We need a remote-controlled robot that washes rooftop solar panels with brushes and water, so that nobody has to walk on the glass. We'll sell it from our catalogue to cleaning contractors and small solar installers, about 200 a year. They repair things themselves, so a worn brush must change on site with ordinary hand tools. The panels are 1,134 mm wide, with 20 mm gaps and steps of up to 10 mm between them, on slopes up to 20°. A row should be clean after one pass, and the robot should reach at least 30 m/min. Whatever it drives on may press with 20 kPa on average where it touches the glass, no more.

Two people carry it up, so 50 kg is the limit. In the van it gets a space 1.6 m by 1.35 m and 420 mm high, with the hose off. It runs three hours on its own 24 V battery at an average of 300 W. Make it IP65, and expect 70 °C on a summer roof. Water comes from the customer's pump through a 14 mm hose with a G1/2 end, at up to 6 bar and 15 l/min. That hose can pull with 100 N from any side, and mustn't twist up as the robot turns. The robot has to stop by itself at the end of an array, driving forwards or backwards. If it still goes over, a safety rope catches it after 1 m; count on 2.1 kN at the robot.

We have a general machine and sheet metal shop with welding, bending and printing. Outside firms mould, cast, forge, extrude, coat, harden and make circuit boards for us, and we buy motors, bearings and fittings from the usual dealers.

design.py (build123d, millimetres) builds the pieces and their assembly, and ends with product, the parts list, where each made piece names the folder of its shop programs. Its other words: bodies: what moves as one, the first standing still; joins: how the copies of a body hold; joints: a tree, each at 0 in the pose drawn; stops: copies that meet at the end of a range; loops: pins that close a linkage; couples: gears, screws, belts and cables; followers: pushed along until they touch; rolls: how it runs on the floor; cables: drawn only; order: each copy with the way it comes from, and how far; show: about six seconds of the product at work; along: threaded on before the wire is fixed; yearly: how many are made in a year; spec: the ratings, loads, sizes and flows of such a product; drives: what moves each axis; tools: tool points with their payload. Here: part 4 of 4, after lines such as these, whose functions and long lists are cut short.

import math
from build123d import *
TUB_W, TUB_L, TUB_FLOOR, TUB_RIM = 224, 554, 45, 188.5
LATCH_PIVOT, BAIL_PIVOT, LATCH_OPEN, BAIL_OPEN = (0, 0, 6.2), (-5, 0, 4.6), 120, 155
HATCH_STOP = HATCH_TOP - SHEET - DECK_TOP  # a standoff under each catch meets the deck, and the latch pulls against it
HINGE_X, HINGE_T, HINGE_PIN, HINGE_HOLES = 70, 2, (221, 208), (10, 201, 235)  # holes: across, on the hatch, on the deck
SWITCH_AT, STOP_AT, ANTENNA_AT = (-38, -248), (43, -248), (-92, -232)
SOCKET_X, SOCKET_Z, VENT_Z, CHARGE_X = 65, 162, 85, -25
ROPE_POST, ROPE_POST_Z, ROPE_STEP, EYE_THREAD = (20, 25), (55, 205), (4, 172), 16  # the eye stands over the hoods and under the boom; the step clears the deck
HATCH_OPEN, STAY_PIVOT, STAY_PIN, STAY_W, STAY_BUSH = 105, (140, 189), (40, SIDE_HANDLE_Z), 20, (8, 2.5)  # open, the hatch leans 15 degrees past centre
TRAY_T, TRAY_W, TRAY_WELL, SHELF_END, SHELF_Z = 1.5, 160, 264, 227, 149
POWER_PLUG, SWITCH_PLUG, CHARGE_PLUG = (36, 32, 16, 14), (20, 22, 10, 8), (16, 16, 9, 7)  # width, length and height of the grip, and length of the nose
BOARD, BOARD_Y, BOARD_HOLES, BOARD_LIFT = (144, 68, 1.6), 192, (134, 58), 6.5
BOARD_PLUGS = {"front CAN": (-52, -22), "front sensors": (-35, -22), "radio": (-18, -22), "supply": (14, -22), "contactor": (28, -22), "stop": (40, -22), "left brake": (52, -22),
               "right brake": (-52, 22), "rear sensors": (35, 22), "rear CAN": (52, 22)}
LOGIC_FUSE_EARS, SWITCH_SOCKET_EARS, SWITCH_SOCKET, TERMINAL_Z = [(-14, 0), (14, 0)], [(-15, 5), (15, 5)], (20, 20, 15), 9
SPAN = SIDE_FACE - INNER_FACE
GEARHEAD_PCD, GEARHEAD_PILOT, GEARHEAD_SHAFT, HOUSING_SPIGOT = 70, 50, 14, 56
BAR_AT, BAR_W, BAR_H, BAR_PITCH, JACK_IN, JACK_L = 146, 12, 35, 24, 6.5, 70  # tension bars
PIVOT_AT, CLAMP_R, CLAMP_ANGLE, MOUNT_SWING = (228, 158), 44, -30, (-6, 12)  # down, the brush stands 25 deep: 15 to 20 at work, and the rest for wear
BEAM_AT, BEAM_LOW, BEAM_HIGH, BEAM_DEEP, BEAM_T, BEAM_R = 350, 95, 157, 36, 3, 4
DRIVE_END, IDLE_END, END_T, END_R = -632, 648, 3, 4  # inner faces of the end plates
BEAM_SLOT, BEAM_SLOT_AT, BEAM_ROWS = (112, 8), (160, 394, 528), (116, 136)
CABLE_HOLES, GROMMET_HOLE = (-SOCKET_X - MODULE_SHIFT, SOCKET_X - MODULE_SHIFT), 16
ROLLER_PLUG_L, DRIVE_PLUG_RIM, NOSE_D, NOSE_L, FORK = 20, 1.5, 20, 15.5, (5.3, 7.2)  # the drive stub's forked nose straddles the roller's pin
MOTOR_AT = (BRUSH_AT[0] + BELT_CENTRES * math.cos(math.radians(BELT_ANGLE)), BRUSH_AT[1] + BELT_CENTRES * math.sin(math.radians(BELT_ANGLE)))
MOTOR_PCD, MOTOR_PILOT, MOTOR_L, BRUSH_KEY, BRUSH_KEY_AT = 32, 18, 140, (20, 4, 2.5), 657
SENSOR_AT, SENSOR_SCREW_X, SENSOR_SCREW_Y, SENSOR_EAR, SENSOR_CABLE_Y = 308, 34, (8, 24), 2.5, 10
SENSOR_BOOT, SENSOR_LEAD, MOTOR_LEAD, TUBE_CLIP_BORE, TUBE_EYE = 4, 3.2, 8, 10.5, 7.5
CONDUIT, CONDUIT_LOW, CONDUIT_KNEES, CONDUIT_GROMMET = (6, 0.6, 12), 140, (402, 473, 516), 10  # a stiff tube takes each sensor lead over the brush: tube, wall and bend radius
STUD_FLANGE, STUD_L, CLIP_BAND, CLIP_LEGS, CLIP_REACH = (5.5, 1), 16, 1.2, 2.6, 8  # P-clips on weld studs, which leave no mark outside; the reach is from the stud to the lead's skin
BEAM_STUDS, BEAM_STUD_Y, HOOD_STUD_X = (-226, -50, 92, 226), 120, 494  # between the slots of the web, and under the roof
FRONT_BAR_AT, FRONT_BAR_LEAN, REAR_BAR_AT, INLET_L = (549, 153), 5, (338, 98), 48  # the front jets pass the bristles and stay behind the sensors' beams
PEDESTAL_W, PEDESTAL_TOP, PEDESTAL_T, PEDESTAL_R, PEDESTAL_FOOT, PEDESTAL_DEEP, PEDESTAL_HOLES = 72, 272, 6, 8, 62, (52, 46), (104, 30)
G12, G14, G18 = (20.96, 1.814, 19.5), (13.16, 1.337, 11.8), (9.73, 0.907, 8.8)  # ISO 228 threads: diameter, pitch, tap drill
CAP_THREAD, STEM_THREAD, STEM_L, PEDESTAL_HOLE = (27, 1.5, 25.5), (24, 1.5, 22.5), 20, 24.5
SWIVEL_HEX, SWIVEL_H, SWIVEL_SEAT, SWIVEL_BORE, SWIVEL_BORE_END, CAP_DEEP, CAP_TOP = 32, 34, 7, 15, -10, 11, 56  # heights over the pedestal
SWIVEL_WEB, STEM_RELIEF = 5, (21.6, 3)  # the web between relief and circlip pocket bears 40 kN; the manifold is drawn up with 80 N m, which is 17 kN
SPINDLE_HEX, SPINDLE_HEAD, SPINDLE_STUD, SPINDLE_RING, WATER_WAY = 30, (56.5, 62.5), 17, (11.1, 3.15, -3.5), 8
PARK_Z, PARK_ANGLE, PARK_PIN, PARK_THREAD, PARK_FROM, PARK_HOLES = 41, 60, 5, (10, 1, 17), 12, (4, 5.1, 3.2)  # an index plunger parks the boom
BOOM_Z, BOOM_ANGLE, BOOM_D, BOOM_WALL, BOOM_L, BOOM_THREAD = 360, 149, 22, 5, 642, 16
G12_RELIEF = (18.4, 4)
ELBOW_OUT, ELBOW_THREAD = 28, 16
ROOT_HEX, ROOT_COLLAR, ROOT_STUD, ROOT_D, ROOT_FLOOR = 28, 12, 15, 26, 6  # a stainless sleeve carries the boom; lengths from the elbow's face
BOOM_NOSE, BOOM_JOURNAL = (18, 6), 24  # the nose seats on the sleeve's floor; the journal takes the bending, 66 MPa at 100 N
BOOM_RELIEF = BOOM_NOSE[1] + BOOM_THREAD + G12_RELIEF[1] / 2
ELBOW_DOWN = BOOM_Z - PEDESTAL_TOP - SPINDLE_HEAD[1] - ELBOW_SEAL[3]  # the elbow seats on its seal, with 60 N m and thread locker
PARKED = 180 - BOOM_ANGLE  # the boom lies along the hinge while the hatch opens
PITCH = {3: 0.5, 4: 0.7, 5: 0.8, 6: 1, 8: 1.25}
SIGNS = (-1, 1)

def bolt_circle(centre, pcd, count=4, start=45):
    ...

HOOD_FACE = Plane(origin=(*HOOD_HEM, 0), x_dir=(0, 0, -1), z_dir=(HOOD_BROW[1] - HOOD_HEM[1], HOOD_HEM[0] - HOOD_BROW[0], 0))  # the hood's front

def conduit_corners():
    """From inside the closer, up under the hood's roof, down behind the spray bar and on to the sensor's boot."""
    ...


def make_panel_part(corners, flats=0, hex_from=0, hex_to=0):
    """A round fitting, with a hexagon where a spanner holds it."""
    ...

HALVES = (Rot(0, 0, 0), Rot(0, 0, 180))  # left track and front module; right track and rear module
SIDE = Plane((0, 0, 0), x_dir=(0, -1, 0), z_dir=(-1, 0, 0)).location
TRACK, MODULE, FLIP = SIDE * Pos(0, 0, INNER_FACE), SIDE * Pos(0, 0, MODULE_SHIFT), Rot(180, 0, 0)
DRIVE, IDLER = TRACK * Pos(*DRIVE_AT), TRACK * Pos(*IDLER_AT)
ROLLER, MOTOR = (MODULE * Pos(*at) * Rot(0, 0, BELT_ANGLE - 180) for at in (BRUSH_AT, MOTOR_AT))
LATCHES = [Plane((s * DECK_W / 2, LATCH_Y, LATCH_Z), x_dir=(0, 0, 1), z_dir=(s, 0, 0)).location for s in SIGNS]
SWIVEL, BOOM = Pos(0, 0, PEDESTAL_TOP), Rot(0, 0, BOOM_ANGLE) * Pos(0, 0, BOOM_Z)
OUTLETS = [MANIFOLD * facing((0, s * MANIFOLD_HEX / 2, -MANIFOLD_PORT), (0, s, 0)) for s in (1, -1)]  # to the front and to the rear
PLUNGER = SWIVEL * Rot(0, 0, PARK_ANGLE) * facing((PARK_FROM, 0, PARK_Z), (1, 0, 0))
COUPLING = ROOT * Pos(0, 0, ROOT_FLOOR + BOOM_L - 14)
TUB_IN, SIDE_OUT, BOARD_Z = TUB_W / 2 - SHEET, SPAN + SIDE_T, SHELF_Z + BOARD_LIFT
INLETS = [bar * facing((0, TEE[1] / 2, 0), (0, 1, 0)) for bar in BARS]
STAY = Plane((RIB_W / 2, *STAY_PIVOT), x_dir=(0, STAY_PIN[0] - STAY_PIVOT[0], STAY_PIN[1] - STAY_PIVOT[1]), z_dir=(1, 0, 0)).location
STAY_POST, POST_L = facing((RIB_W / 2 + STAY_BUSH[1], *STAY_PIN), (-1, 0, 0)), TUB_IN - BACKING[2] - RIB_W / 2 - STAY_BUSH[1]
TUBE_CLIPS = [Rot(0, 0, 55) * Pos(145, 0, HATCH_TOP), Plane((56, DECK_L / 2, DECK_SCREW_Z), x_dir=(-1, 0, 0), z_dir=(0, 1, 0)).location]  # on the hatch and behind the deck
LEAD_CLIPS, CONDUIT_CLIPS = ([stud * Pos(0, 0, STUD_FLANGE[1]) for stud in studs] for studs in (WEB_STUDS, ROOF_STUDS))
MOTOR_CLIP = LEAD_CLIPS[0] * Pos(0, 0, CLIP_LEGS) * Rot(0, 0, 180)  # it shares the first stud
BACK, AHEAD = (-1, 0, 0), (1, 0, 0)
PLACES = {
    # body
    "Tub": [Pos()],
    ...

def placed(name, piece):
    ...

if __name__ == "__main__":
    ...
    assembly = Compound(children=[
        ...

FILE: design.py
        *placed("Bar inlet", make_panel_part([(6, -5.5), (G18[0], -5.5), (G18[0], 0.5), (13, 0.5), (13, INLET_L - 11), (16, INLET_L - 9), (16, INLET_L, 1), (10.2, INLET_L), (10.2, INLET_L - 16), (6, INLET_L - 16)], 16.5, INLET_L - 9, INLET_L - 3)),  # Bar inlet
    ])

# ================================================================ the product
AL, BAR, STEEL, HARD, ACETAL = "aluminium 5052-H32", "aluminium 6061-T6", "stainless steel 304", "stainless steel 420", "acetal (POM)"
WHITE, BLACK, BARE, DYED = "white paint", "black paint", "aluminium", "#202022 anodised"
TRACK_MOTOR = "brushless planetary gear motor 60 mm, 24 V 200 W, 3000 rpm, 20:1, with Hall sensors, encoder and 24 V spring brake"
BRUSH_MOTOR = "brushless planetary gear motor 42 mm, 24 V 130 W, 3000 rpm, 10:1, with Hall sensors, IP65"
LATCH = "toggle latch 50 x 18, wire bail, stainless, 300 N"
HOSE_END = "hose coupling G1/2 with hand nut, mesh strainer and crimped ferrule, for 14 mm hose"
INDEX_PLUNGER = "index plunger M10x1, pin 5, travel 5, with rest position, stainless"
BONDED_SEAL = "bonded seal G 1/2, 21.54 x 28.58 x 2.49, EPDM, stainless"
TRACKS, MODULES = ("left", "right"), ("front", "rear")


def male(d, pitch, start, end):
    return {"male": True, "d": d, "pitch": pitch, "from": [0, 0, start], "to": [0, 0, end]}


def female(d, pitch, start, end):
    return {**male(d, pitch, start, end), "male": False}


def tapped_face(d, pcd, depth):
    return [{"male": False, "d": d, "pitch": PITCH[d], "from": [x, y, 0], "to": [x, y, -depth]} for x, y in bolt_circle((0, 0), pcd)]


def made(folder, material, finish, *threads):
    return {"folder": folder, "material": material, "finish": finish, **({"threads": list(threads)} if threads else {})}


def unit(name, material, finish, grams, *threads, **more):
    return {"bought": name, "material": material, "finish": finish, "grams": grams, **({"threads": list(threads)} if threads else {}), **more}


def rubber(name, grams):
    return unit(name, "rubber", "black rubber", grams, flexible=True)


def p_clip(d, grams):
    return unit(f"nylon P-clip {d} mm, 10 wide, M4, black", "PA6", "black plastic", grams, flexible=True)


def ring(bearing, part):
    """One ring of a sealed stainless ball bearing, with its part of the mass."""
    grams = {"6001": 22, "6002": 30, "6003": 39, "6005": 80}[bearing]
    clearance = "" if bearing == "6002" else " C3"  # the track units' bearings have both rings pressed
    return unit(f"BEARING {bearing} 2RS{clearance}", "stainless steel 420", "steel", round(part * grams, 1))


def standard(name, finish="stainless steel"):
    return {"bought": name, "material": STEEL, "finish": finish}


def every(*pieces):
    return [f"{piece}-{k + 1}" for piece in pieces for k in range(len(PLACES[piece]))]


def share(k, parts, *pieces):
    """The copies in the k-th of so many equal parts: one half of the robot, one wheel of the eight."""
    return [name for piece in pieces for name in every(piece)[k * len(PLACES[piece]) // parts:(k + 1) * len(PLACES[piece]) // parts]]


def half(k, *pieces):
    return share(k, 2, *pieces)


def place_of(name):
    piece, _, number = name.rpartition("-")
    return PLACES[piece][int(number) - 1]


def point(place, *at):
    return [round(v, 3) for v in (place * Pos(*at or (0, 0, 0))).position]


def way(place, direction=(0, 0, 1)):
    return [round(v, 5) for v in (place * Pos(direction)).position - place.position]


def joined(kind, names, hosts):
    """Each copy to its host; the copies are shared out among the hosts in order."""
    return [[name, hosts[k * len(hosts) // len(names)], kind] for k, name in enumerate(names)]


def put(names, direction=None, travel=40):
    return [{"put": names, **({"from": list(direction), "travel": travel} if direction else {})}]


def along(names, travel=25, direction=(0, 0, 1)):
    """Steps for copies that each come along their own axis, as screws and nuts do."""
    ways = {}
    for name in names:
        ways.setdefault(tuple(way(place_of(name), direction)), []).append(name)
    return [step for w, some in ways.items() for step in put(some, w, travel)]


def group(name, steps, direction=None, travel=40):
    return [{"group": name, "steps": steps}, *put([f"@{name}"], direction, travel)]


def wheel_steps(kind, wheel, k, parts):
    """A wheel on its axle: the bearings are pressed in from both ends, and the spacers follow."""
    left = way(place_of(share(k, parts, wheel)[0]))
    steps = put(share(k, parts, wheel)) + put(share(k, parts, f"{kind} axle"), left, 110)
    for end, sign in enumerate(SIGNS):
        steps += put(share(2 * k + end, 2 * parts, f"{kind} bearing inner", f"{kind} bearing outer"), [sign * v for v in left])
    return steps + along(share(k, parts, f"{kind} spacer"), direction=(0, 0, -1))


def track_frame_steps(k):
    left, right = way(HALVES[k] * SIDE), way(HALVES[k] * SIDE, (0, 0, -1))
    bar = put(share(2 * k, 4, "Tension bar")) + along(half(k, "Jack screw"), 70)
    plate = put(half(k, "Inner plate")) + group(f"{TRACKS[k]} tensioner", bar, left, 110) + put(share(2 * k + 1, 4, "Tension bar"), left) + along(half(k, "Tension bar screw"))
    plate += group(f"{TRACKS[k]} idler set", wheel_steps("Idler", "Idler", k, 2), way(HALVES[k] * SIDE, BACK), 90) + along(share(2 * k, 4, "Idler washer")) + along(half(k, "Idler bolt"))
    for n in range(4 * k, 4 * k + 4):
        plate += group(f"road wheel set {n + 1}", wheel_steps("Road", "Road wheel", n, 8), left)
    plate += along(half(k, "Inner axle screw"))
    housing = put(half(k, "Drive housing")) + put(half(k, "Hub bearing inner", "Hub bearing outer"), right) + put(half(k, "Shaft seal"), left)
    housing += put(half(k, "Drive hub"), left) + along(half(k, "Wheel key"), 8)  # the hub is pressed in on the bench, with a tube behind the bearing's inner ring
    plate += group(f"{TRACKS[k]} housing", housing, right, 60)
    return group(f"{TRACKS[k]} track frame", plate, left) + along(half(k, "Cross screw"), 110)


def track_steps(k):
    left, right = way(HALVES[k] * SIDE), way(HALVES[k] * SIDE, (0, 0, -1))
    motor = put(half(k, "Track gearhead", "Track motor", "Track brake and encoder", "Track motor shaft")) + along(half(k, "Track key"))
    steps = [{"group": f"{TRACKS[k]} gear motor", "steps": motor}, {"put": [f"@{TRACKS[k]} gear motor"], "path": [[35 * v for v in right], [0, 0, 140]]}]
    wheel = put(half(k, "Drive wheel")) + along(half(k, "Wheel washer"), 50) + along(half(k, "Wheel screw"), 65)
    wheel += group(f"{TRACKS[k]} stub", put(half(k, "Stub axle")) + put(half(k, "Stub bearing inner", "Stub bearing outer"), right), left)
    steps += along(half(k, "Gearhead screw")) + group(f"{TRACKS[k]} drive wheel", wheel, left, 130)
    steps += [{"put": half(k, "Track"), "in_place": "wound"}]  # the endless track is slipped over the wheels with the idler slid right in
    steps += put(half(k, "Tie rod"), left) + along(half(k, "Tie rod screw"))
    steps += put(half(k, "Backing bar"), right, 15) + along(half(k, "Handle foot")) + put(half(k, "Side handle"), left) + along(half(k, "Side handle screw"))
    steps += put(half(k, "Side plate"), left) + along(half(k, "Side plate screw", "Stub screw")) + put(half(k, "Wheel rail"), left) + along(half(k, "Outer axle screw"))
    return steps + along(share(2 * k + 1, 4, "Idler washer")) + along(half(k, "Idler screw"))


def module_steps(k):
    frame, name = HALVES[k] * SIDE, MODULES[k]
    left, right, ahead, back, above = way(frame), way(frame, (0, 0, -1)), way(frame, AHEAD), way(frame, BACK), (0, 0, 1)
    bearings = [share(2 * k + n, 4, "Brush bearing inner", "Brush bearing outer") for n in (0, 1)]
    spindle = put(half(k, "Drive stub")) + put(bearings[0], right, 60) + put(half(k, "Brush housing"), right, 60) + put(bearings[1], right, 60) + put(half(k, "Stub circlip"), right)
    drive = put(half(k, "Drive plate")) + group(f"{name} brush spindle", spindle, left, 50) + along(half(k, "Brush housing screw"))
    drive += put(half(k, "Brush motor", "Brush motor shaft"), left, 60) + along(half(k, "Brush motor screw"))
    roller = put(half(k, "Roller tube")) + along(half(k, "Drive plug", "Idle plug")) + put(half(k, "Roller bearing inner", "Roller bearing outer"), left)
    roller += put(half(k, "Bristle sleeve"), left, 1270) + along(half(k, "Roller pin"), 60)
    hood = put(half(k, "Hood")) + put(share(2 * k, 4, "Hood cap"), left) + put(share(2 * k + 1, 4, "Hood cap"), right) + along(half(k, "Sensor nut", "Hood stud"), 10)
    for n in (2 * k, 2 * k + 1):
        sensor = put(share(n, 4, "Sensor housing")) + along(share(n, 4, "Edge sensor"), 40, (0, 0, -1))
        hood += group(f"edge sensor {n + 1}", sensor, way(place_of(f"Edge sensor-{n + 1}")))
    bar = put(every(("Front spray bar", "Rear spray bar")[k])) + along(half(k, "Spray tee"), 700) + along(half(k, "Bar plug")) + along(half(k, "Nozzle"))
    washers, nuts, on_web = half(k, "Clip washer"), half(k, "Clip nut"), len(BEAM_STUDS)
    steps = put(half(k, "Beam")) + along(half(k, "Beam nut", "Beam stud")) + along(half(k, "Beam grommet")) + along(half(k, "Beam clip")) + along(half(k, "Motor lead clip")) + along(washers[:on_web]) + along(nuts[:on_web])
    for n in (2 * k, 2 * k + 1):
        steps += group(f"closer {n + 1}", put(share(n, 4, "Beam closer")) + along(share(n, 4, "Conduit grommet")), ahead)
    steps += put(half(k, "Brush handle"), above)
    steps += [{"put": [screw], "path": [[0, 0, -14], [40 * v for v in ahead]]} for screw in half(k, "Brush handle screw")]
    steps += group(f"{name} drive end", drive, right, 160) + put(half(k, "Idle plate"), left, 70) + along(half(k, "Lip screw")) + along(half(k, "Lip nut"), 10)
    for n, bracket in enumerate(("Left bracket", "Right bracket")):
        steps += group(f"{name} {bracket.lower()}", put(half(k, bracket)) + along(share(2 * k + n, 4, "Bracket nut"), 10), above, 90)
    steps += along(half(k, "Bracket screw")) + put(half(k, "Sensor conduit"), ahead, 20)
    steps += [{"put": half(k, "Hood clip"), "in_place": "opened"}]  # each band is sprung round its conduit, and the hood's studs come down through them
    steps += group(f"{name} spray bar", bar, (above, back)[k], 80) + group(f"{name} hood", hood + along(half(k, "Sensor screw")), above, 100)
    steps += along(half(k, "Hood screw", "Bar screw")) + along(half(k, "Bar inlet"), 60) + along(washers[on_web:]) + along(nuts[on_web:])
    steps += along(half(k, "Pulley key"), 8) + along(half(k, "Pulley")) + along(half(k, "Pulley set screw"), 10)
    steps += [{"put": half(k, "Brush belt"), "in_place": "wound"}]  # the endless belt goes on together with its pulleys
    steps += put(half(k, "Cover gasket"), right, 50) + put(half(k, "Drive cover"), right, 70) + along(half(k, "Cover screw"), 60)
    steps += [{"group": f"{name} roller", "steps": roller}, {"put": [f"@{name} roller"], "path": [[(NOSE_L - 0.5) * v for v in left], [0, 0, -150]]}]  # the roller goes in last, and is changed by two screws
    steps += group(f"{name} idle stub", put(half(k, "Stub flange")) + put(half(k, "Idle stub"), right), left) + along(half(k, "Flange screw"))
    for n, arm in enumerate(("Left arm", "Right arm")):
        steps += group(f"{name} {arm.lower()}", put(half(k, arm)) + along(share(2 * k + n, 4, "Pivot bush")), back, 60)
    steps = group(f"{name} module", steps + along(half(k, "Arm screw")), ahead, 200)
    steps += along(half(k, "Pivot screw")) + along(half(k, "Clamp washer")) + along(half(k, "Clamp screw"))
    for inside, aside in (("Pivot washer", [0, 0, 60]), ("Pivot nut", [0, 0, 60]), ("Clamp nut", [60 * v for v in ahead])):  # between side plate and track
        steps += [{"put": [copy], "path": [[11.5 * v for v in way(place_of(copy))], aside]} for copy in half(k, inside)]
    return steps


def order():
    above, below = (0, 0, 1), (0, 0, -1)
    steps = put(every("Tub")) + along(every("Tub nut", "Latch nut"), 10) + put(every("Cross member"), below)
    steps += put(every("Corner block"), above, 150) + along(every("Corner screw")) + put(every("Rope post"), (0, 1, 0)) + along(every("Eye screw"), 50)
    steps += track_frame_steps(0) + track_frame_steps(1) + along(every("Vent")) + along(every("Vent nut"))
    steps += track_steps(0) + track_steps(1) + along(every("Motor socket", "Sensor socket", "Charging socket")) + along(every("Motor socket nut", "Sensor socket nut", "Charging socket nut"))
    tray = put(every("Equipment tray")) + along(every("Shelf nut", "Strap nut", "Driver nut"), 10) + along(half(0, "Battery pad")) + put(every("Board standoff"), below, 12)
    tray += along(every("Motor driver")) + along(every("Driver screw")) + along(every("Fuse holder", "Contactor", "Terminal block", "Radio receiver", "Logic fuse", "Switch socket", "Control board")) + along(every("Shelf screw", "Board screw"))
    steps += group("equipment", tray, above, 160) + along(every("Floor screw"), 160)  # the motors' leads are plugged into the drivers while the tray stands over the tub
    deck = put(every("Deck")) + along(half(0, "Hinge nut"), 10) + put(every("Deck gasket"), below) + put(every("Hatch gasket"), above)
    deck += along(every("Main switch", "Stop button", "Antenna"), 45) + put(every("Contact block"), below) + along(every("Stop button nut", "Antenna nut"), 45)
    steps += put(every("Switch plug"), (0, 1, 0), 10)  # it hangs on the deck's leads, and is pushed in through the open hatch once the deck is on
    steps += put(every("Battery"), above, 170) + put(half(1, "Battery pad"), above) + put(every("Battery strap"), above, 60) + along(every("Strap screw"), 60)
    steps += along(every("Battery plug", "Charging plug"), 20, (0, 1, 0))  # both are pulled by hand and laid over the deck before the pack is lifted
    rotor = put(every("Swivel spindle")) + group("cap", put(every("Swivel cap")) + put(every("Upper bush"), above), below, 60) + put(every("Lower bush"), below)
    rotor += put(every("Swivel circlip"), below) + put(every("Swivel O-ring"), below)
    housing = put(every("Swivel housing")) + put(every("Stem O-ring"), below)
    swivel = put(every("Pedestal")) + put(every("Manifold"), below, 80) + group("swivel housing", housing, above) + group("spindle", rotor, above, 60) + along(every("Outlet fitting"))
    swivel += group("plunger", put(every("Plunger body", "Plunger pin")) + along(every("Plunger nut"), direction=below), way(PLUNGER))
    hatch = put(every("Hatch")) + along(every("Catch nut") + half(1, "Hinge nut"), 10) + along(every("Catch")) + along(every("Catch screw")) + put(every("Hatch stop"), below)
    rib = put(every("Hatch rib")) + along(every("Pedestal nut", "Stay nut"), 10) + along(["Stay bush-1"]) + along(every("Hatch stay"))
    rib += along(["Stay washer-1"]) + along(["Stay screw-1"])
    hatch += group("rib", rib, below, 80)
    hatch += group("swivel", swivel, above) + along(every("Pedestal screw"), 70)
    deck += group("hatch", hatch, above, 90) + put(half(0, "Hinge deck leaf", "Hinge hatch leaf"), above) + put(half(1, "Hinge deck leaf", "Hinge hatch leaf"), above) + along(every("Hinge screw"))
    deck += put(every("Stay post"), below) + along(["Stay bush-2"]) + along(["Stay washer-2"]) + along(["Stay screw-2"])
    steps += group("deck", deck, above, 90) + along(every("Deck screw", "Post screw", "Rope eye", "Tube clip"))
    for k in (0, 1):
        steps += [{"put": half(k, "Latch base", "Latch lever", "Latch bail"), "path": [[0, 0, 6], [30 * SIGNS[k], 0, 0]]}]
    steps += along(every("Latch screw")) + along(every("Motor plug", "Sensor plug", "Charging cap"), 10) + module_steps(0) + module_steps(1)
    boom = way(BOOM, AHEAD)
    return steps + put(every("Elbow seal ring", "Elbow seal lip"), above) + put(every("Boom elbow"), above) + put(every("Boom root"), boom) + put(every("Boom"), boom, 60) + put(every("Hose coupling", "Coupling nut"), boom)


def wire(d, finish, *corners, frame=Pos(), bodies=("frame",), change=0, radius=0):
    """A cable through corners, rounded at a little over three diameters or at radius; it passes to the second body at the corner numbered change."""
    points, through = [Vector(point(frame, *c)) for c in corners], []
    ways = [(b - a).normalized() for a, b in zip(points, points[1:])]
    for k, p in enumerate(points):
        before, after = ways[max(k - 1, 0)], ways[min(k, len(ways) - 1)]
        back = (radius or 3.3 * d) * math.tan(math.radians(before.get_angle(after)) / 2)
        for at, heading in ((p - before * back, before), (p + after * back, after)) if back > 0.2 else ((p, after),):
            through.append([bodies[-1] if k >= change else bodies[0], [round(v, 2) for v in at], [round(v, 3) for v in heading]])
    return {"d": d, "finish": finish, "through": through}


def hose(d, finish, bodies, points, start, end):
    """A hose in a smooth curve through points, each on its body; it runs straight between the two at either end."""
    points = [Vector(p) for p in points]
    ways = [*[Vector(start)] * 2, *[(b - p).normalized() + (p - a).normalized() for a, p, b in zip(points[1:], points[2:], points[3:-1])], *[Vector(end)] * 2]
    return {"d": d, "finish": finish, "through": [[body, [round(v, 2) for v in p], [round(v, 3) for v in w.normalized()]] for body, p, w in zip(bodies, points, ways)]}


def from_board(plug, lane, z, *corners, shift=0):
    """A lead that rises from a plug of the control board to a lane beside the battery."""
    x, y = BOARD_PLUGS[plug][0] + shift, BOARD_Y + BOARD_PLUGS[plug][1]
    return wire(3.5, "grey plastic", (x, y, BOARD_Z + BOARD[2]), (x, y, z), (lane, y, z), *corners)

def cables():
    red, black, bus = "red plastic", "black rubber", SHELF_Z + TERMINAL_Z
    minus, plus = (point(PLACES["Battery plug"][0], s * 8, POWER_PLUG[1], 0) for s in SIGNS)
    runs = [
        wire(5, red, plus, (-69, -67, plus[2]), (-69, -110, bus), (-69, -135, bus)),  # battery plug to fuse, 150 long
        wire(5, black, minus, (-12, -83, minus[2]), (-12, -117, minus[2]), (69, -117, minus[2]), (69, -145, bus), (69, -169, bus)),  # and to the terminal block, 175 long
        wire(5, red, (-69, -191, bus), (-69, -217, bus), (-41, -217, bus)),  # fuse to the switch's socket
        wire(5, red, (-32, -185, bus), (-32, -159, bus), (-55, -159, 187), (-51, -205, 184), (-51, -230, 180)),  # the switch's plug to the main switch, and back
        wire(5, red, (-24, -185, bus), (-24, -152, bus), (-47, -152, 187), (-43, -205, 184), (-43, -230, 180)),
        wire(5, red, (-15, -217, bus), (12, -217, bus), (12, -190, bus)),  # socket to contactor
        wire(5, red, (32, -190, bus), (32, -227, bus), (69, -227, bus), (69, -199, bus)),  # contactor to terminal block
        wire(3.5, red, (12, -188, 162), (12, -188, 185), (37, -144, 185), (37, -144, 165)),  # contactor's input to the logic fuse, 2.5 mm2
        wire(6, black, (CHARGE_X, 264, SOCKET_Z), (CHARGE_X, 246, SOCKET_Z), (CHARGE_X, 222, 186), (CHARGE_X, 166, 186), (-59, 136, bus), point(PLACES["Charging plug"][0], 0, CHARGE_PLUG[1], 0)),  # charging socket to its plug on the pack
        wire(4, red, (80, -186, bus), (101, -186, bus), (101, -154, 112), (56, -154, 112)),  # plus and minus to the front driver
        wire(4, black, (80, -192, bus), (106, -192, bus), (106, -154, 106), (56, -154, 106)),
        wire(4, red, (78, -174, 164), (100, -174, 164), (100, -130, 164), (100, -80, 140), (100, 40, 112), (100, 154, 112), (56, 154, 112)),  # and to the rear one
        wire(4, black, (78, -179, 164), (105, -179, 164), (105, -130, 164), (105, -80, 140), (105, 40, 106), (105, 154, 106), (56, 154, 106)),
        from_board("left brake", 101, 170, (101, 100, 174), (101, -247, 174), (101, -247, 103), (51, -247, 103)),
        from_board("stop", 97, 174, (97, -248, 174), (52.5, -248, 174)),
        from_board("contactor", 97, 178, (97, -162, 178), (76, -162, 178), (60, -162, 168), (42, -162, 168)),
        from_board("supply", 97, 182, (97, -144, 182), (47, -144, 182), (47, -144, 165), shift=2),  # plus, from the logic fuse
        from_board("supply", 97, 186, (97, -177, 186), (62, -177, 186), (62, -177, 169), shift=-2),  # minus
        from_board("front CAN", -92, 170, (-92, -150, 170), (-92, -150, 95), (-56, -150, 95)),
        from_board("front sensors", -92, 174, (-92, -205, 174), (-65, -240, SOCKET_Z), (-65, -264, SOCKET_Z)),
        from_board("radio", -92, 178, (-92, -190, 178), (-62, -212, 175), (20, -212, 175), (20, -244, 178), (20, -244, 163)),
        from_board("right brake", -92, 178, (-92, 247, 178), (-92, 247, 103), (-51, 247, 103)),
        from_board("rear CAN", 90, 170, (90, 145, 135), (90, 145, 85), (56, 145, 85)),
        wire(3.5, "grey plastic", (35, 214, BOARD_Z + BOARD[2]), (35, 214, 178), (65, 238, SOCKET_Z), (65, 264, SOCKET_Z)),  # rear sensors
        wire(2, black, (2, -244, 163), (2, -244, 174), (-12, -222, 172), (-70, -222, 172), (*ANTENNA_AT, 170), (*ANTENNA_AT, 183)),  # antenna
    ]
    for k, turn in enumerate(HALVES):
        module, on = turn * MODULE, ("frame", f"{MODULES[k]} module")
        outlet, low = TUB_L / 2 + 20.5, BEAM_ROWS[0]
        lane, motor_lane = (point(clip, -CLIP_REACH - d / 2, 0, CLIP_BAND + d / 2)[:2] for clip, d in ((LEAD_CLIPS[0], 3), (MOTOR_CLIP, MOTOR_LEAD)))
        runs += [
            # Track motor: its phases, then its Hall sensors and encoder. Both lie in a loop beside the battery, long enough to lift the tray out
            wire(7, "orange rubber", (56, -148, 77), (94, -148, 77), (94, -50, 77), (94, -50, 128), (94, -177.5, 128), (55, -177.5, 107), (27, -177.5, 107), frame=turn),
            wire(5, "grey plastic", (56, -148, 86), (94, -148, 86), (94, -58, 86), (94, -58, 120), (94, -177.5, 120), (58, -177.5, 99), (27, -177.5, 99), frame=turn),
            wire(7, black, (56, -148, 96), (100, -148, 96), (100, -222, 96), (100, -222, SOCKET_Z), (SOCKET_X, -243, SOCKET_Z), (SOCKET_X, -264, SOCKET_Z), frame=turn),  # driver to motor socket
            wire(MOTOR_LEAD, black, (outlet, SOCKET_Z - 14, CABLE_HOLES[0]), (outlet, low, CABLE_HOLES[0]), (BEAM_AT - 8, low, CABLE_HOLES[0]), (382, low, CABLE_HOLES[0]), (379, low - 4, -130),
                 (*motor_lane, -190), (*motor_lane, -380), (373, MOTOR_AT[1], -455), (373, MOTOR_AT[1], DRIVE_END + MOTOR_L), frame=module, bodies=on, change=2),  # motor plug to brush motor
        ]
        for s in SIGNS:  # sensor plug to each edge sensor: gripped along the web, then behind the closer and through the conduit
            w, boot = CABLE_HOLES[1] + 1.8 * s, point(HOOD_FACE.location, 0, SENSOR_CABLE_Y, -SENSOR_BOOT)
            web = [(BEAM_AT - 3, low, w), (372, low, w), (*lane, w + 34 * s), (*lane, s * (SENSOR_AT - 20))]
            over = [(x, y, s * SENSOR_AT) for x, y, _ in ((lane[0] + 2, CONDUIT_LOW, 0), *conduit_corners()[1:-1], boot)]
            runs.append(wire(SENSOR_LEAD, black, (outlet, SOCKET_Z - 14, w), (outlet, low, w), *web, *over, frame=module, bodies=on, change=2, radius=CONDUIT[2]))
    blue, (front, rear), (to_front, to_rear) = "#1f46c4 plastic", INLETS, OUTLETS
    arch = [(-31, -58, 224), (-20, -96, 219), (10, -156, 230), (19, -240, 250), (7, -342, 266), (-5, -439, 265), (-15, -502, 256), (-19, -533, 241)]
    on_hatch, on_deck = ([point(clip, x, 0, TUBE_EYE) for x in (-12, 0, 12)] for clip in TUBE_CLIPS)
    round_deck = [(135, 252, 183), (126, 284, 182), (96, 294, 182)]
    loop = [(20, 286.5, 191), (7, 284, 217), (9, 290, 244), (19, 313, 254), (24, 336, 236), (22, 341, 200)]
    runs += [
        # No water enters the tub. The rear tube runs over the hatch, leaves it beside the hinge and goes round the deck's corner
        hose(10, blue, ["hatch"] * 2 + ["frame"] * 6 + ["front module"] * 4, [point(to_front, 0, 0, 6), point(to_front, 0, 0, 23), *arch, point(front, 0, 0, INLET_L + 2), point(front, 0, 0, INLET_L - 15)], way(to_front), way(front, (0, 0, -1))),
        hose(10, blue, ["hatch"] * 8 + ["frame"] * 9 + ["rear module"] * 5,
             [point(to_rear, 0, 0, 6), point(to_rear, 0, 0, 23), (47, 71, 221), *on_hatch, (111, 158, 212), (130, 195, 195), *round_deck, *on_deck, *loop, point(rear, 0, 0, INLET_L + 2), point(rear, 0, 0, INLET_L - 15)], way(to_rear), way(rear, (0, 0, -1))),
        hose(14, black, ["boom"] * 9, [point(COUPLING, 0, 0, 53), point(COUPLING, 0, 0, 95), (-719, 420, 342), (-789, 432, 295), (-868, 422, 210), (-930, 385, 115), (-973, 293, 28), (-1016, 65, 8), (-1062, -141, 8)], way(COUPLING), (-0.22, -1, 0)),
    ]
    return runs


def hinge(name, on, moves, place, **more):
    return {"name": name, "type": "hinge", "on": on, "moves": moves, "at": point(place), "axis": [1, 0, 0], **more}


MODULE_PIECES = ("Left arm", "Right arm", "Pivot bush", "Arm screw", "Beam", "Beam nut", "Beam closer", "Beam grommet", "Brush handle", "Brush handle screw", "Drive plate", "Idle plate", "Left bracket", "Right bracket",
                 "Bracket screw", "Bracket nut", "Hood", "Hood cap", "Hood screw", "Hood clip", "Sensor housing", "Edge sensor", "Sensor nut", "Sensor screw", "Brush housing", "Brush housing screw", "Brush bearing outer",
                 "Brush motor", "Brush motor screw", "Brush belt", "Drive cover", "Cover gasket", "Cover screw", "Spray tee", "Bar plug", "Bar screw", "Nozzle", "Bar inlet", "Lip screw", "Lip nut", "Idle stub", "Stub flange",
                 "Flange screw", "Roller bearing inner", "Beam stud", "Beam clip", "Motor lead clip", "Clip washer", "Clip nut", "Conduit grommet", "Sensor conduit", "Hood stud")
PULLEY_PIECES = ("Pulley", "Pulley key", "Pulley set screw")
bodies, joints, couples, drives, stops = {"frame": every("Tub")}, [], [], [], []
for k, (track, module) in enumerate(zip(TRACKS, MODULES)):
    bodies[f"{track} drive wheel"] = half(k, "Drive wheel", "Drive hub", "Wheel key", "Wheel washer", "Wheel screw", "Track motor shaft", "Track key", "Hub bearing inner", "Stub bearing outer")
    bodies[f"{track} idler"] = half(k, "Idler", "Idler bearing outer")
    joints += [hinge(f"{track} track", "frame", f"{track} drive wheel", HALVES[k] * DRIVE * Pos(0, 0, SPAN / 2)), hinge(f"{track} idler", "frame", f"{track} idler", HALVES[k] * IDLER * Pos(0, 0, SPAN / 2))]
    couples.append({"follows": f"{track} idler", "drive": f"{track} track", "between": half(k, "Idler", "Drive wheel"), "belt": f"Track-{k + 1}"})
    for n in range(4 * k, 4 * k + 4):
        wheel = f"road wheel {n + 1}"
        bodies[wheel] = share(n, 8, "Road wheel", "Road bearing outer")
        joints.append(hinge(wheel, "frame", wheel, PLACES["Road wheel"][n] * Pos(0, 0, SPAN / 2)))
        couples.append({"follows": wheel, "drive": f"{track} track", "between": [f"Road wheel-{n + 1}", f"Drive wheel-{k + 1}"], "belt": f"Track-{k + 1}"})
    bodies[f"{module} module"] = half(k, *MODULE_PIECES) + [f"{module.capitalize()} spray bar-1"]
    bodies[f"{module} roller"] = half(k, "Roller tube", "Bristle sleeve", "Drive plug", "Idle plug", "Roller bearing outer", "Drive stub", "Roller pin", "Stub circlip", "Brush bearing inner") + share(2 * k, 4, *PULLEY_PIECES)
    bodies[f"{module} brush motor"] = half(k, "Brush motor shaft") + share(2 * k + 1, 4, *PULLEY_PIECES)
    joints += [
        hinge(f"{module} mount", "frame", f"{module} module", HALVES[k] * SIDE * Pos(*PIVOT_AT), axis=way(HALVES[k] * SIDE), range=list(MOUNT_SWING), holds_by=[f"Clamp washer-{2 * k + 1}", f"Left arm-{k + 1}"]),
        hinge(f"{module} brush", f"{module} module", f"{module} roller", HALVES[k] * ROLLER),
        hinge(f"{module} brush motor", f"{module} module", f"{module} brush motor", HALVES[k] * MOTOR * Pos(0, 0, DRIVE_END)),
    ]
    stops += [{"joint": f"{module} mount", "at": end, "between": [f"Left arm-{k + 1}", f"Clamp screw-{2 * k + 1}"]} for end in MOUNT_SWING]
    couples.append({"follows": f"{module} brush motor", "drive": f"{module} brush", "between": [f"Pulley-{2 * k + 2}", f"Pulley-{2 * k + 1}"], "belt": f"Brush belt-{k + 1}"})
    drives += [
        {"joint": f"{track} track", "by": half(k, "Track gearhead", "Track motor shaft"), "rated": 11.5, "peak": 23, "speed": 900, "brake": True},  # 0.64 N m x 20 x 0.9; 36 m/min
        {"joint": f"{module} brush", "by": half(k, "Brush motor", "Brush motor shaft"), "rated": 3.7, "peak": 7.4, "speed": 1800, "brake": False},  # 0.41 N m x 10 x 0.9; 300 rpm
    ]
bodies["hatch"] = every("Hatch", "Hatch rib", "Hinge hatch leaf", "Catch", "Catch nut", "Catch screw", "Stay nut", "Pedestal", "Pedestal nut", "Pedestal screw", "Hatch stop", "Manifold", "Outlet fitting",
                        "Swivel housing", "Stem O-ring", "Swivel cap", "Lower bush", "Upper bush", "Plunger body", "Plunger nut") + half(1, "Hinge nut", "Hinge screw") + half(0, "Stay bush", "Stay washer", "Stay screw", "Tube clip")
bodies["stay"], bodies["parking pin"] = every("Hatch stay"), every("Plunger pin")
bodies["boom"] = every("Swivel spindle", "Swivel circlip", "Swivel O-ring", "Elbow seal ring", "Elbow seal lip", "Boom elbow", "Boom root", "Boom", "Hose coupling", "Coupling nut")
unlatched, followers = {"swivel": PARKED, "parking pin": PARK_PIN}, []
for k, (side, latch) in enumerate(zip(TRACKS, LATCHES)):
    lever, bail = f"{side} latch", f"{side} bail"
    bodies[lever], bodies[bail] = half(k, "Latch lever"), half(k, "Latch bail")
    joints += [
        hinge(lever, "frame", lever, latch * Pos(LATCH_PIVOT), axis=way(latch, (0, 1, 0)), range=[0, LATCH_OPEN], holds_by=half(k, "Latch bail", "Catch")),
        hinge(bail, lever, bail, latch * Pos(BAIL_PIVOT), axis=way(latch, (0, -1, 0)), range=[0, BAIL_OPEN]),
    ]
    followers.append({"joint": bail, "between": half(k, "Latch bail", "Catch"), "toward": -1})  # released, the bail leans on the catch
    unlatched |= {lever: LATCH_OPEN}
joints += [
    hinge("hatch", "frame", "hatch", Pos(0, *HINGE_PIN), axis=[-1, 0, 0], range=[0, HATCH_OPEN], after=unlatched, holds_by="hand"),
    hinge("stay", "hatch", "stay", STAY),
    hinge("swivel", "hatch", "boom", SWIVEL, axis=[0, 0, 1], holds_by="load"),  # the hose turns it
    {"name": "parking pin", "type": "slide", "on": "hatch", "moves": "parking pin", "at": point(PLUNGER), "axis": way(PLUNGER, (0, 0, -1)), "range": [0, PARK_PIN], "after": {"swivel": PARKED},
     "holds_by": every("Plunger body", "Plunger pin")},
]
stops.append({"joint": "hatch", "at": HATCH_OPEN, "between": ["Hatch stay-1", "Stay bush-2"]})
loops = [{"between": ["stay", "frame"], "type": "slot", "at": point(STAY_POST), "axis": [1, 0, 0], "along": way(STAY, AHEAD)}]

WELD_STUD = unit(f"weld stud M4 x {STUD_L}, ISO 13918 PT, aluminium AlMg3", AL, BARE, 0.5, male(4, PITCH[4], 2, STUD_L))
CIRCLIP = unit("shaft circlip DIN 471 15 x 1, groove 14.3 x 1.1", "stainless spring steel 301", "stainless steel", 0.7, flexible=True)
PRESSED = [
    ("Tub nut", "Tub"), ("Latch nut", "Tub"), ("Shelf nut", "Equipment tray"), ("Strap nut", "Equipment tray"), ("Driver nut", "Equipment tray"), ("Board standoff", "Equipment tray"),
    ("Catch nut", "Hatch"), ("Pedestal nut", "Hatch rib"), ("Stay nut", "Hatch rib"), ("Beam nut", "Beam"), ("Sensor nut", "Hood"), ("Hub bearing outer", "Drive housing"), ("Shaft seal", "Drive housing"),
    ("Hub bearing inner", "Drive hub"), ("Stub bearing outer", "Drive wheel"), ("Stub bearing inner", "Stub axle"), ("Idler bearing outer", "Idler"), ("Idler bearing inner", "Idler axle"),
    ("Road bearing outer", "Road wheel"), ("Road bearing inner", "Road axle"), ("Brush bearing inner", "Drive stub"), ("Roller bearing outer", "Idle plug"), ("Idle stub", "Stub flange"),
    ("Upper bush", "Swivel cap"), ("Switch plug", "Switch socket"), ("Battery plug", "Battery"), ("Charging plug", "Battery"),
]
PLUGS, ARMS, BRACKETS = (half(0, *pair) + half(1, *pair) for pair in (("Drive plug", "Idle plug"), ("Left arm", "Right arm"), ("Left bracket", "Right bracket")))
joins = [join for piece, host in PRESSED for join in joined("press", every(piece), every(host))]
joins += joined("press", every("Hinge nut"), every("Deck", "Hatch")) + joined("press", every("Bracket nut"), BRACKETS) + joined("press", every("Pivot bush"), ARMS)
joins += joined("press", every("Roller pin"), PLUGS) + joined("snap", every("Beam grommet"), every("Beam"))
joins += joined("glue", every("Brush bearing outer"), every("Brush housing"))  # retaining compound: the rings slide in, and keep their clearance
joins += joined("weld", every("Hood cap"), every("Hood")) + joined("weld", every("Spray tee"), every("Front spray bar", "Rear spray bar"))  # TIG, dressed before coating
joins += joined("glue", every("Deck gasket", "Hatch gasket"), every("Deck")) + joined("glue", every("Battery pad"), every("Equipment tray", "Battery")) + joined("glue", every("Cover gasket"), every("Drive plate"))  # self-adhesive
joins += joined("weld", every("Beam stud"), every("Beam")) + joined("weld", every("Hood stud"), every("Hood"))  # by capacitor discharge, before coating
joins += joined("snap", every("Conduit grommet"), every("Beam closer")) + joined("clamp", every("Hood clip"), every("Sensor conduit")) + joined("glue", every("Tube clip"), every("Hatch", "Deck"))
joins += joined("glue", every("Bar plug"), every("Front spray bar", "Rear spray bar")) + joined("glue", every("Hatch rib"), every("Hatch"))  # epoxy
joins += joined("glue", PLUGS, every("Roller tube")) + joined("glue", every("Beam closer"), every("Beam"))  # epoxy
joins += joined("glue", every("Backing bar"), every("Tub"))  # polyurethane, which keeps them in place and closes the screw holes behind them
# Panel parts come with their gaskets; pipe threads and all that is screwed to the tub get sealant; screws without a lock nut or patch get thread locker, which also seals the clinch nuts. None of these is drawn

product = {
    "name": "Tracked solar panel washing robot",
    "yearly": 200,
    "pieces": {
        "Tub": made("tub", AL, BLACK),
        "Tub nut": standard("CLINCH M4"),
        "Latch nut": standard("CLINCH M3"),
        "Cross member": made("cross_member", BAR, BARE),
        "Floor screw": standard("ISO4762 M5x16"),
        "Side handle": made("side_handle", STEEL, WHITE),
        "Handle foot": unit("heavy washer DIN 7349 M6, 6.4 x 17 x 3, stainless", STEEL, "stainless steel", 4.6),
        "Backing bar": made("backing_bar", AL, BARE),
        "Side handle screw": standard("ISO7380 M6x20"),
        "Motor socket": unit("sealed panel socket M20, 8 poles, 3 x 15 A", "nickel brass", "nickel", 25, male(20, 1, 0, -13), male(20, 1, 2, 8)),
        "Motor socket nut": unit("panel nut M20x1", "brass", "nickel", 5, female(20, 1, 0, 3)),
        "Motor plug": unit("sealed angled plug M20, 8 poles, keyed", "nickel brass", "nickel", 35, female(20, 1, 0, 6.5)),
        "Sensor socket": unit("sealed panel socket M16, 5 poles", "nickel brass", "nickel", 16, male(16, 1, 0, -13), male(16, 1, 2, 8)),
        "Sensor socket nut": unit("panel nut M16x1", "brass", "nickel", 3, female(16, 1, 0, 3)),
        "Sensor plug": unit("sealed angled plug M16, 5 poles, keyed", "PA6", "black plastic", 14, female(16, 1, 0, 6.5)),
        "Charging socket": unit("sealed panel socket M20, 3 poles, 15 A, keyed for the charger", "nickel brass", "nickel", 22, male(20, 1, 0, -13), male(20, 1, 2, 8)),
        "Charging socket nut": unit("panel nut M20x1", "brass", "nickel", 5, female(20, 1, 0, 3)),
        "Charging cap": unit("sealing cap M20x1 for a panel socket, IP67", "PA6", "black plastic", 4, female(20, 1, 0, 6.5)),
        "Vent": unit("membrane vent plug M12, IP67", "PA6", "black plastic", 2, male(12, 1.5, 0, -10)),
        "Vent nut": unit("gland lock nut M12x1.5", "PA6", "black plastic", 1, female(12, 1.5, 0, 5)),
        "Corner block": made("corner_block", BAR, BARE),
        "Corner screw": standard("ISO7380 M6x16", "blackened steel"),
        "Rope post": made("rope_post", BAR, DYED),
        "Rope eye": unit("swivelling eye bolt M8 x 16, ring 36 x 20, 300 kg in all directions, stainless", STEEL, "blackened steel", 50, male(8, 1.25, 0, -EYE_THREAD)),
        "Eye screw": standard("ISO4762 M6x45"),
        "Equipment tray": made("equipment_tray", AL, BARE),
        "Shelf nut": standard("CLINCH M3"),
        "Shelf screw": standard("ISO7380 M3x6"),
        "Strap nut": standard("CLINCH M5"),
        "Strap screw": standard("ISO4762 M5x8"),
        "Battery strap": made("battery_strap", AL, BARE),
        "Battery": unit("lithium-ion battery pack 24 V 40 Ah, with protection board, thermistor, keyed power socket and fused charging socket, 80 A", "ABS", "dark blue plastic", 7000),
        "Battery plug": unit("keyed battery plug, 2 poles, 80 A, finger-safe", "PC", "red plastic", 35),
        "Charging plug": unit("keyed power plug, 2 poles, 15 A", "PA6", "yellow plastic", 4),
        "Battery pad": unit("self-adhesive EPDM foam pad 36 x 36 x 6.5, bevelled, faced with slippery PE film", "foam", "black foam", 1.2),
        "Motor driver": unit("dual brushless motor driver 24 V, 2 x 20 A, CAN, Hall and encoder inputs", BAR, BLACK, 320),
        "Driver nut": standard("CLINCH M4"),
        "Driver screw": standard("ISO4762 M4x8"),
        "Control board": made("control_board", "FR4", "green"),
        "Board standoff": standard("STANDOFF M3x8"),
        "Board screw": standard("ISO7380 M3x6"),
        "Fuse holder": unit("MIDI fuse holder with 40 A fuse, 32 V", "PA6", "black plastic", 35),
        "Contactor": unit("contactor 24 V coil, 80 A dc", "PBT", "black plastic", 80),
        "Terminal block": unit("distribution terminal block, 2 poles, 80 A", "PA6", "grey plastic", 45),
        "Radio receiver": unit("radio remote control receiver 2.4 GHz, 5 V, serial output, 200 m", "ABS", "black plastic", 15),
        "Logic fuse": unit("mini blade fuse holder with 3 A fuse, 32 V", "PA6", "black plastic", 6),
        "Switch socket": unit("keyed power socket, 2 poles, 90 A, with screw ears", "PA6", "yellow plastic", 12),
        "Switch plug": unit("keyed power plug, 2 poles, 90 A", "PA6", "yellow plastic", 10),
        "Deck": made("deck", AL, BLACK),
        "Deck gasket": made("deck_gasket", "foam", "black foam"),
        "Hatch gasket": made("hatch_gasket", "foam", "black foam"),
        "Deck screw": standard("ISO7380 M4x8", "blackened steel"),
        "Main switch": unit("sealed push-on push-off main switch head, 22 mm mount", "PBT", "gloss black plastic", 30, male(22, 1.5, -2, -14)),
        "Contact block": unit("main switch contact block 80 A 32 V dc", "PBT", "grey plastic", 70, female(22, 1.5, 0, -12)),
        "Stop button": unit("latching stop button switch, 19 mm mount, normally closed, 24 V 5 A, IP67", STEEL, "stainless steel", 45, male(19, 1, 0, -16)),
        "Stop button nut": unit("panel nut M19x1", "brass", "nickel", 3, female(19, 1, 0, 3)),
        "Antenna": unit("button antenna 2.4 GHz, M8 stud", "ASA", "grey plastic", 6, male(8, 1, 0, -10)),
        "Antenna nut": unit("panel nut M8x1", "brass", "nickel", 1, female(8, 1, 0, 2.5)),
        "Hatch": made("hatch", AL, BLACK),
        "Hatch rib": made("hatch_rib", AL, BARE),
        "Hatch stay": made("hatch_stay", STEEL, "stainless steel"),
        "Stay nut": standard("CLINCH M5"),
        "Stay bush": unit("brass spacer 5.2 x 8 x 2.5", "brass", "nickel", 0.6),
        "Stay washer": unit("large washer ISO 7093 M5, 5.3 x 15 x 1.2", STEEL, "stainless steel", 1.5),
        "Stay screw": standard("ISO7380 M5x10"),
        "Stay post": unit("threaded spacer M5, 12 x 17, tapped through, stainless", STEEL, "stainless steel", 12, female(5, 0.8, 0, POST_L)),
        "Post screw": standard("ISO7380 M5x16"),
        "Hinge deck leaf": unit("offset hinge 36 mm, 13 mm step", STEEL, "black paint", 24),
        "Hinge hatch leaf": unit("offset hinge 36 mm, 13 mm step", STEEL, "black paint", 16),
        "Hinge nut": standard("CLINCH M4"),
        "Hinge screw": standard("ISO7380 M4x8"),
        "Catch": made("catch", STEEL, "stainless steel"),
        "Catch nut": standard("CLINCH M3"),
        "Hatch stop": unit("hexagon standoff M3 x 11, female-female, 5.5 across flats, stainless", STEEL, "stainless steel", 1.7, female(3, 0.5, 0, HATCH_STOP)),
        "Catch screw": standard("ISO7380 M3x8"),
        "Latch base": unit(LATCH, STEEL, "stainless steel", 3.6),
        "Latch lever": unit(LATCH, STEEL, "stainless steel", 4.9),
        "Latch bail": unit(LATCH, STEEL, "stainless steel", 1.8),
        "Latch screw": standard("ISO7380 M3x8"),
        "Pedestal": made("pedestal", AL, WHITE),
        "Pedestal nut": standard("CLINCH M5"),
        "Pedestal screw": standard("ISO4762 M5x16"),
        "Manifold": made("manifold", BAR, BARE, female(*STEM_THREAD[:2], 0, PEDESTAL_T - STEM_L - 1.5 * STEM_THREAD[1])),
        "Outlet fitting": unit("push-in fitting G1/4, 10 mm tube, straight, 10 bar", "brass", "nickel", 20, male(*G14[:2], 0, -7)),
        "Tube clip": unit("self-adhesive tube clip 16 x 14, for 10 mm tube, outdoor grade", "PA6", "black plastic", 1),
        "Swivel housing": made("swivel_housing", STEEL, "stainless steel", male(*STEM_THREAD[:2], -STEM_RELIEF[1], -STEM_L), female(*CAP_THREAD[:2], SWIVEL_H, SWIVEL_H - CAP_DEEP)),
        "Stem O-ring": {"bought": "ORING 17.5x2", "material": "rubber EPDM"},
        "Swivel cap": made("swivel_cap", STEEL, "stainless steel", male(*CAP_THREAD[:2], SWIVEL_H - CAP_DEEP + 1, SWIVEL_H - 3)),
        "Swivel spindle": made("swivel_spindle", STEEL, "stainless steel", male(*G12[:2], SPINDLE_HEAD[1] + G12_RELIEF[1], SPINDLE_HEAD[1] + SPINDLE_STUD)),
        "Lower bush": made("lower_bush", ACETAL, "black plastic"),
        "Upper bush": unit("plain sleeve bush 20 x 22 x 8, acetal, for wet use, bore 20.06 when pressed in", ACETAL, "dark grey plastic", 0.7),
        "Swivel circlip": CIRCLIP,
        "Swivel O-ring": {"bought": "ORING 11x2.5", "material": "rubber EPDM"},
        "Plunger body": unit(INDEX_PLUNGER, STEEL, "stainless steel", 12, male(*PARK_THREAD[:2], 0, PARK_THREAD[2])),
        "Plunger pin": unit(INDEX_PLUNGER, "stainless steel 420", "black plastic", 10),
        "Plunger nut": unit("thin nut ISO 8675 M10x1, stainless", STEEL, "stainless steel", 5.5, female(*PARK_THREAD[:2], 0, 5)),
        "Elbow seal ring": unit(BONDED_SEAL, STEEL, "stainless steel", 3.6),
        "Elbow seal lip": unit(BONDED_SEAL, "rubber EPDM", "black rubber", 0.3),
        "Boom elbow": unit("pipe elbow G1/2 female, stainless", STEEL, "stainless steel", 110, female(*G12[:2], -ELBOW_DOWN, ELBOW_THREAD - ELBOW_DOWN), {**female(*G12[:2], 0, 0), "from": [ELBOW_OUT, 0, 0], "to": [ELBOW_OUT - ELBOW_THREAD, 0, 0]}),
        "Boom root": made("boom_root", STEEL, BLACK, male(*G12[:2], -G12_RELIEF[1], -ROOT_STUD), female(*G12[:2], ROOT_FLOOR + BOOM_RELIEF, ROOT_FLOOR + BOOM_NOSE[1] - 3)),
        "Boom": made("boom", BAR, BLACK, male(*G12[:2], BOOM_NOSE[1], BOOM_NOSE[1] + BOOM_THREAD), male(*G12[:2], BOOM_L - BOOM_THREAD, BOOM_L)),
        "Hose coupling": unit(HOSE_END, STEEL, "stainless steel", 120, female(*G12[:2], 0, 14.5)),
        "Coupling nut": unit(HOSE_END, "PA6", "black plastic", 14),
        "Inner plate": made("inner_plate", AL, BLACK),
        "Cross screw": standard("ISO4762 M5x16"),
        "Tension bar": made("tension_bar", BAR, DYED),
        "Tension bar screw": standard("ISO4762 M5x16"),
        "Jack screw": unit("socket cap screw M6 x 70, fully threaded, with nylon locking patch", STEEL, "stainless steel", 15, male(6, 1, 0, -JACK_L)),  # a long ball-end key reaches it between plate and track
        "Drive housing": made("drive_housing", BAR, DYED),
        "Gearhead screw": standard("ISO4762 M5x30"),
        "Hub bearing inner": ring("6005", 0.35),
        "Hub bearing outer": ring("6005", 0.65),
        "Shaft seal": rubber("rotary shaft seal 30 x 47 x 7, type AS, nbr", 15.8),
        "Track gearhead": unit(TRACK_MOTOR, "steel", "steel", 1100, *tapped_face(5, GEARHEAD_PCD, 10)),
        "Track motor": unit(TRACK_MOTOR, "steel", "black paint", 950),
        "Track brake and encoder": unit(TRACK_MOTOR, "steel", "dark grey paint", 400),
        "Track motor shaft": unit(TRACK_MOTOR, "steel C45", "steel", 60),
        "Track key": unit("parallel key DIN6885 A 5 x 5 x 20, steel C45", "steel C45", "bright steel", 3.7),
        "Drive hub": made("drive_hub", HARD, "stainless steel"),
        "Wheel key": unit("parallel key DIN6885 A 6 x 6 x 20, stainless", "stainless steel 316", "stainless steel", 5.3),
        "Drive wheel": made("drive_wheel", BAR, DYED),
        "Wheel washer": unit("large washer DIN 440 M8, 9 x 28 x 3, stainless", STEEL, "stainless steel", 13),
        "Wheel screw": standard("ISO7380 M8x16"),
        "Stub bearing inner": ring("6003", 0.35),
        "Stub bearing outer": ring("6003", 0.65),
        "Stub axle": made("stub_axle", STEEL, "stainless steel"),
        "Stub screw": standard("ISO7380 M8x20", "blackened steel"),
        "Idler": made("idler", ACETAL, "black plastic"),
        "Idler axle": made("idler_axle", STEEL, "stainless steel"),
        "Idler bearing inner": ring("6003", 0.35),
        "Idler bearing outer": ring("6003", 0.65),
        "Idler spacer": made("idler_spacer", STEEL, "stainless steel"),
        "Idler washer": standard("ISO7089 M8"),
        "Idler bolt": standard("ISO4017 M8x16"),
        "Idler screw": standard("ISO7380 M8x20"),
        "Road wheel": made("road_wheel", ACETAL, "black plastic"),
        "Road axle": made("road_axle", STEEL, "stainless steel"),
        "Road bearing inner": ring("6001", 0.35),
        "Road bearing outer": ring("6001", 0.65),
        "Road spacer": made("road_spacer", BAR, BARE),
        "Inner axle screw": standard("ISO4762 M6x16"),
        "Outer axle screw": standard("ISO7380 M6x20", "blackened steel"),
        "Track": unit("track belt T10, 80 wide, endless, 1160 long, aramid cords, notched guide ridge, 4 mm rubber face slit into studs", "rubber", "black rubber", 600, flexible=True),
        "Tie rod": made("tie_rod", BAR, BLACK),
        "Tie rod screw": standard("ISO7380 M5x12"),
        "Side plate": made("side_plate", AL, WHITE),
        "Side plate screw": standard("ISO10642 M5x16"),
        "Wheel rail": made("wheel_rail", AL, WHITE),
        "Left arm": made("left_arm", AL, WHITE),
        "Right arm": made("right_arm", AL, WHITE),
        "Pivot bush": unit("flanged plain bush 8 x 10 x 5, flange 15, plastic", "PA6", "light grey plastic", 0.4),
        "Pivot screw": unit("shoulder screw 8 x 10, M6, ISO 7379, stainless", STEEL, "stainless steel", 11, male(6, 1, -1, -11)),
        "Pivot washer": standard("ISO7089 M6"),
        "Pivot nut": standard("ISO7040 M6"),
        "Clamp washer": standard("ISO7089 M8"),
        "Clamp screw": standard("ISO7380 M8x20"),
        "Clamp nut": standard("ISO7040 M8"),
        "Arm screw": standard("ISO7380 M6x12", "blackened steel"),
        "Beam": made("beam", AL, BLACK),
        "Beam nut": standard("CLINCH M6"),
        "Beam closer": made("beam_closer", AL, BLACK),
        "Beam grommet": rubber("heavy rubber cable grommet, bore 8, groove 16 x 3", 2.5),
        "Beam stud": WELD_STUD,
        "Beam clip": p_clip(3, 0.5),
        "Motor lead clip": p_clip(MOTOR_LEAD, 0.75),
        "Clip washer": standard("ISO7089 M4"),
        "Clip nut": standard("ISO10511 M4"),
        "Conduit grommet": rubber("rubber grommet for a 10 mm hole, 10 x 6, 1.5 mm panel", 0.7),
        "Sensor conduit": made("sensor_conduit", STEEL, BLACK),
        "Brush handle": made("brush_handle", STEEL, WHITE),
        "Brush handle screw": standard("ISO7380 M5x10"),
        "Drive plate": made("drive_plate", STEEL, BLACK),
        "Idle plate": made("idle_plate", STEEL, BLACK),
        "Lip screw": standard("ISO7380 M4x12"),
        "Lip nut": standard("ISO10511 M4"),
        "Left bracket": made("left_bracket", AL, BLACK),
        "Right bracket": made("right_bracket", AL, BLACK),
        "Bracket screw": standard("ISO7380 M5x10"),
        "Bracket nut": standard("CLINCH M4"),
        "Hood": made("hood", AL, WHITE),
        "Hood cap": made("hood_cap", AL, WHITE),
        "Hood screw": standard("ISO7380 M4x8"),
        "Hood stud": WELD_STUD,
        "Hood clip": p_clip(CONDUIT[0], 0.65),
        "Sensor housing": made("sensor_housing", "ASA", "black plastic"),
        "Edge sensor": unit("waterproof ultrasonic distance sensor, narrow beam of 15 degrees, 5 V, 30 to 1000 mm", "ABS", "black plastic", 25),
        "Sensor nut": standard("CLINCH M3"),
        "Sensor screw": standard("ISO7380 M3x6"),
        "Brush housing": made("brush_housing", BAR, DYED),
        "Brush housing screw": standard("ISO7380 M5x12"),
        "Brush bearing inner": ring("6002", 0.35),
        "Brush bearing outer": ring("6002", 0.65),
        "Roller tube": made("roller_tube", BAR, BARE),
        "Drive plug": made("drive_plug", BAR, DYED),
        "Idle plug": made("idle_plug", BAR, DYED),
        "Roller bearing inner": ring("6002", 0.35),
        "Roller bearing outer": ring("6002", 0.65),
        "Bristle sleeve": unit("roller brush sleeve 160 x 1200, bore 40, 0.2 mm nylon bristles in helical rows, core with a pin hole at one end and a slot at the other", "nylon bristles", "matt black plastic", 1700, flexible=True),  # only the bristles bend, not their core
        "Drive stub": made("drive_stub", STEEL, "stainless steel"),
        "Idle stub": made("idle_stub", STEEL, "stainless steel"),
        "Stub flange": made("stub_flange", BAR, DYED),
        "Flange screw": standard("ISO7380 M5x10"),
        "Roller pin": unit("spring pin ISO 8752 5 x 55, stainless", "stainless spring steel 301", "stainless steel", 5),
        "Stub circlip": CIRCLIP,
        "Brush motor": unit(BRUSH_MOTOR, "steel", "black paint", 1050, *tapped_face(4, MOTOR_PCD, 8)),
        "Brush motor shaft": unit(BRUSH_MOTOR, "steel C45", "steel", 50),
        "Brush motor screw": standard("ISO4017 M4x10"),  # a flat spanner reaches it under the pulley to set the belt
        "Pulley": unit("timing pulley HTD 5M, 24 teeth, 15 mm belt, bore 12, keyway", BAR, "aluminium", 59, {**female(5, 0.8, 0, 0), "from": [7.8, 0, 24], "to": [13.5, 0, 24]}),
        "Pulley key": unit("parallel key DIN6885 A 4 x 4 x 20, stainless", "stainless steel 316", "stainless steel", 2.4),
        "Pulley set screw": standard("ISO4026 M5x6"),
        "Brush belt": unit("timing belt round-tooth 5 mm, 15 wide, endless, 330 long, 66 teeth", "rubber", "black rubber", 17, flexible=True),
        "Drive cover": made("drive_cover", "ASA", "white plastic"),
        "Cover gasket": made("cover_gasket", "foam", "black foam"),
        "Cover screw": standard("ISO4762 M4x8"),
        "Front spray bar": made("front_spray_bar", BAR, WHITE),
        "Rear spray bar": made("rear_spray_bar", BAR, WHITE),
        "Spray tee": made("spray_tee", BAR, WHITE),
        "Bar plug": made("bar_plug", BAR, BARE),
        "Bar screw": standard("ISO7380 M5x12"),
        "Nozzle": unit("flat fan nozzle R1/8, 120 degrees, 0.6 l/min at 3 bar, acetal", ACETAL, "white plastic", 2.5, male(*G18[:2], 0, -5.5)),  # the fans meet on the glass, also under the low rear bar
        "Bar inlet": unit("push-in fitting R1/8, long, 10 mm tube, 10 bar", "brass", "nickel", 30, male(*G18[:2], 0, -5.5)),
    },
    "bodies": bodies,
    "joins": joins,
    "joints": joints,
    "stops": stops,
    "loops": loops,
    "followers": followers,
    "couples": couples,
    "drives": drives,
    "tools": [{"on": f"Bristle sleeve-{k + 1}", "at": point(turn * ROLLER), "payload_kg": 0} for k, turn in enumerate(HALVES)],  # the brushes carry nothing
    "rolls": {"along": [0, -1, 0], "wheels": [["left track", "Drive wheel-1"], ["right track", "Drive wheel-2"]]},

    # 24 V traction rail: 40 Ah pack (80 A, on a keyed plug with slack leads), 40 A fuse, main switch (80 A, on a keyed 90 A plug), contactor, terminal block (6 mm2); 2 x 4 mm2 on to each dual driver.
    # At 85 % efficiency the four motors draw 32 A at rated load, and 65 A for the seconds of a peak. The pack is charged in place, at 10 A, through the capped socket in the rear wall.
    # Front driver: left track motor (9.8 A, 19.6 peak; 3 x 1.5 mm2 in the orange cable, Hall sensors and encoder in the grey one of 9 x 0.14 mm2)
    # and front brush motor (6.4 A, 12.8 peak; 3 x 1 mm2 and 5 x 0.14 mm2 for the Hall sensors, through the motor plug).
    # Rear driver: the same for the right track and the rear brush. Both take their commands from the control board over CAN.
    # 24 V logic rail: from the contactor's input through the 3 A logic fuse beside it to the control board. The board makes 5 V, 1 A for the radio and the four edge sensors, and 3.3 V for itself.
    # 24 V coil rail: from the board through the stop button's closed contact; the board switches the contactor (0.15 A) and both brakes (0.3 A each) on it, so a stop cuts the drives and lets the brakes close.
    # Edge sensors: 5 V, ground and a signal each, through the module's sensor plug. Radio: 5 V, ground and serial line; coaxial lead to the antenna.
    # The deck's three leads (main switch, stop button, antenna) end in keyed plugs under the hatch opening.
    # On the control board the supply has a JST VH plug (10 A), stop button and radio PH plugs of 2 and 4 poles (2 A), and coils, CAN and sensors XH plugs of 2, 3 and 4 poles (3 A).
    "cables": cables(),
    "order": order(),
    "show": [
        {"move": {"front mount": 8, "rear mount": 8}, "seconds": 0.8},
        {"move": {"front mount": 0, "rear mount": 0, "front brush": 360, "rear brush": 360}, "seconds": 0.8},
        {"move": {"roll": 900, "front brush": 3240, "rear brush": 3240, "swivel": -45}, "seconds": 2.4, "steady": True},
        {"move": {"roll": 0, "front brush": 6120, "rear brush": 6120, "swivel": 0}, "seconds": 2.4, "steady": True},
    ],
    "spec": {
        "grams": 50000,
        "volts": 24, "watts": 300, "run_hours": 3, "ip": 65,
        "loads": [{"on": "Hose coupling-1", "newtons": 100, "way": pull} for pull in (way(COUPLING), [0, 0, -1])],  # the hose's pull, and a hand that leans on the boom
        "flows": [{"of": "water", "bar": 6, "in": point(COUPLING, 0, 0, 41), "out": point(outlet, 0, 0, 2), "bore": 6} for outlet in OUTLETS],
    },
}
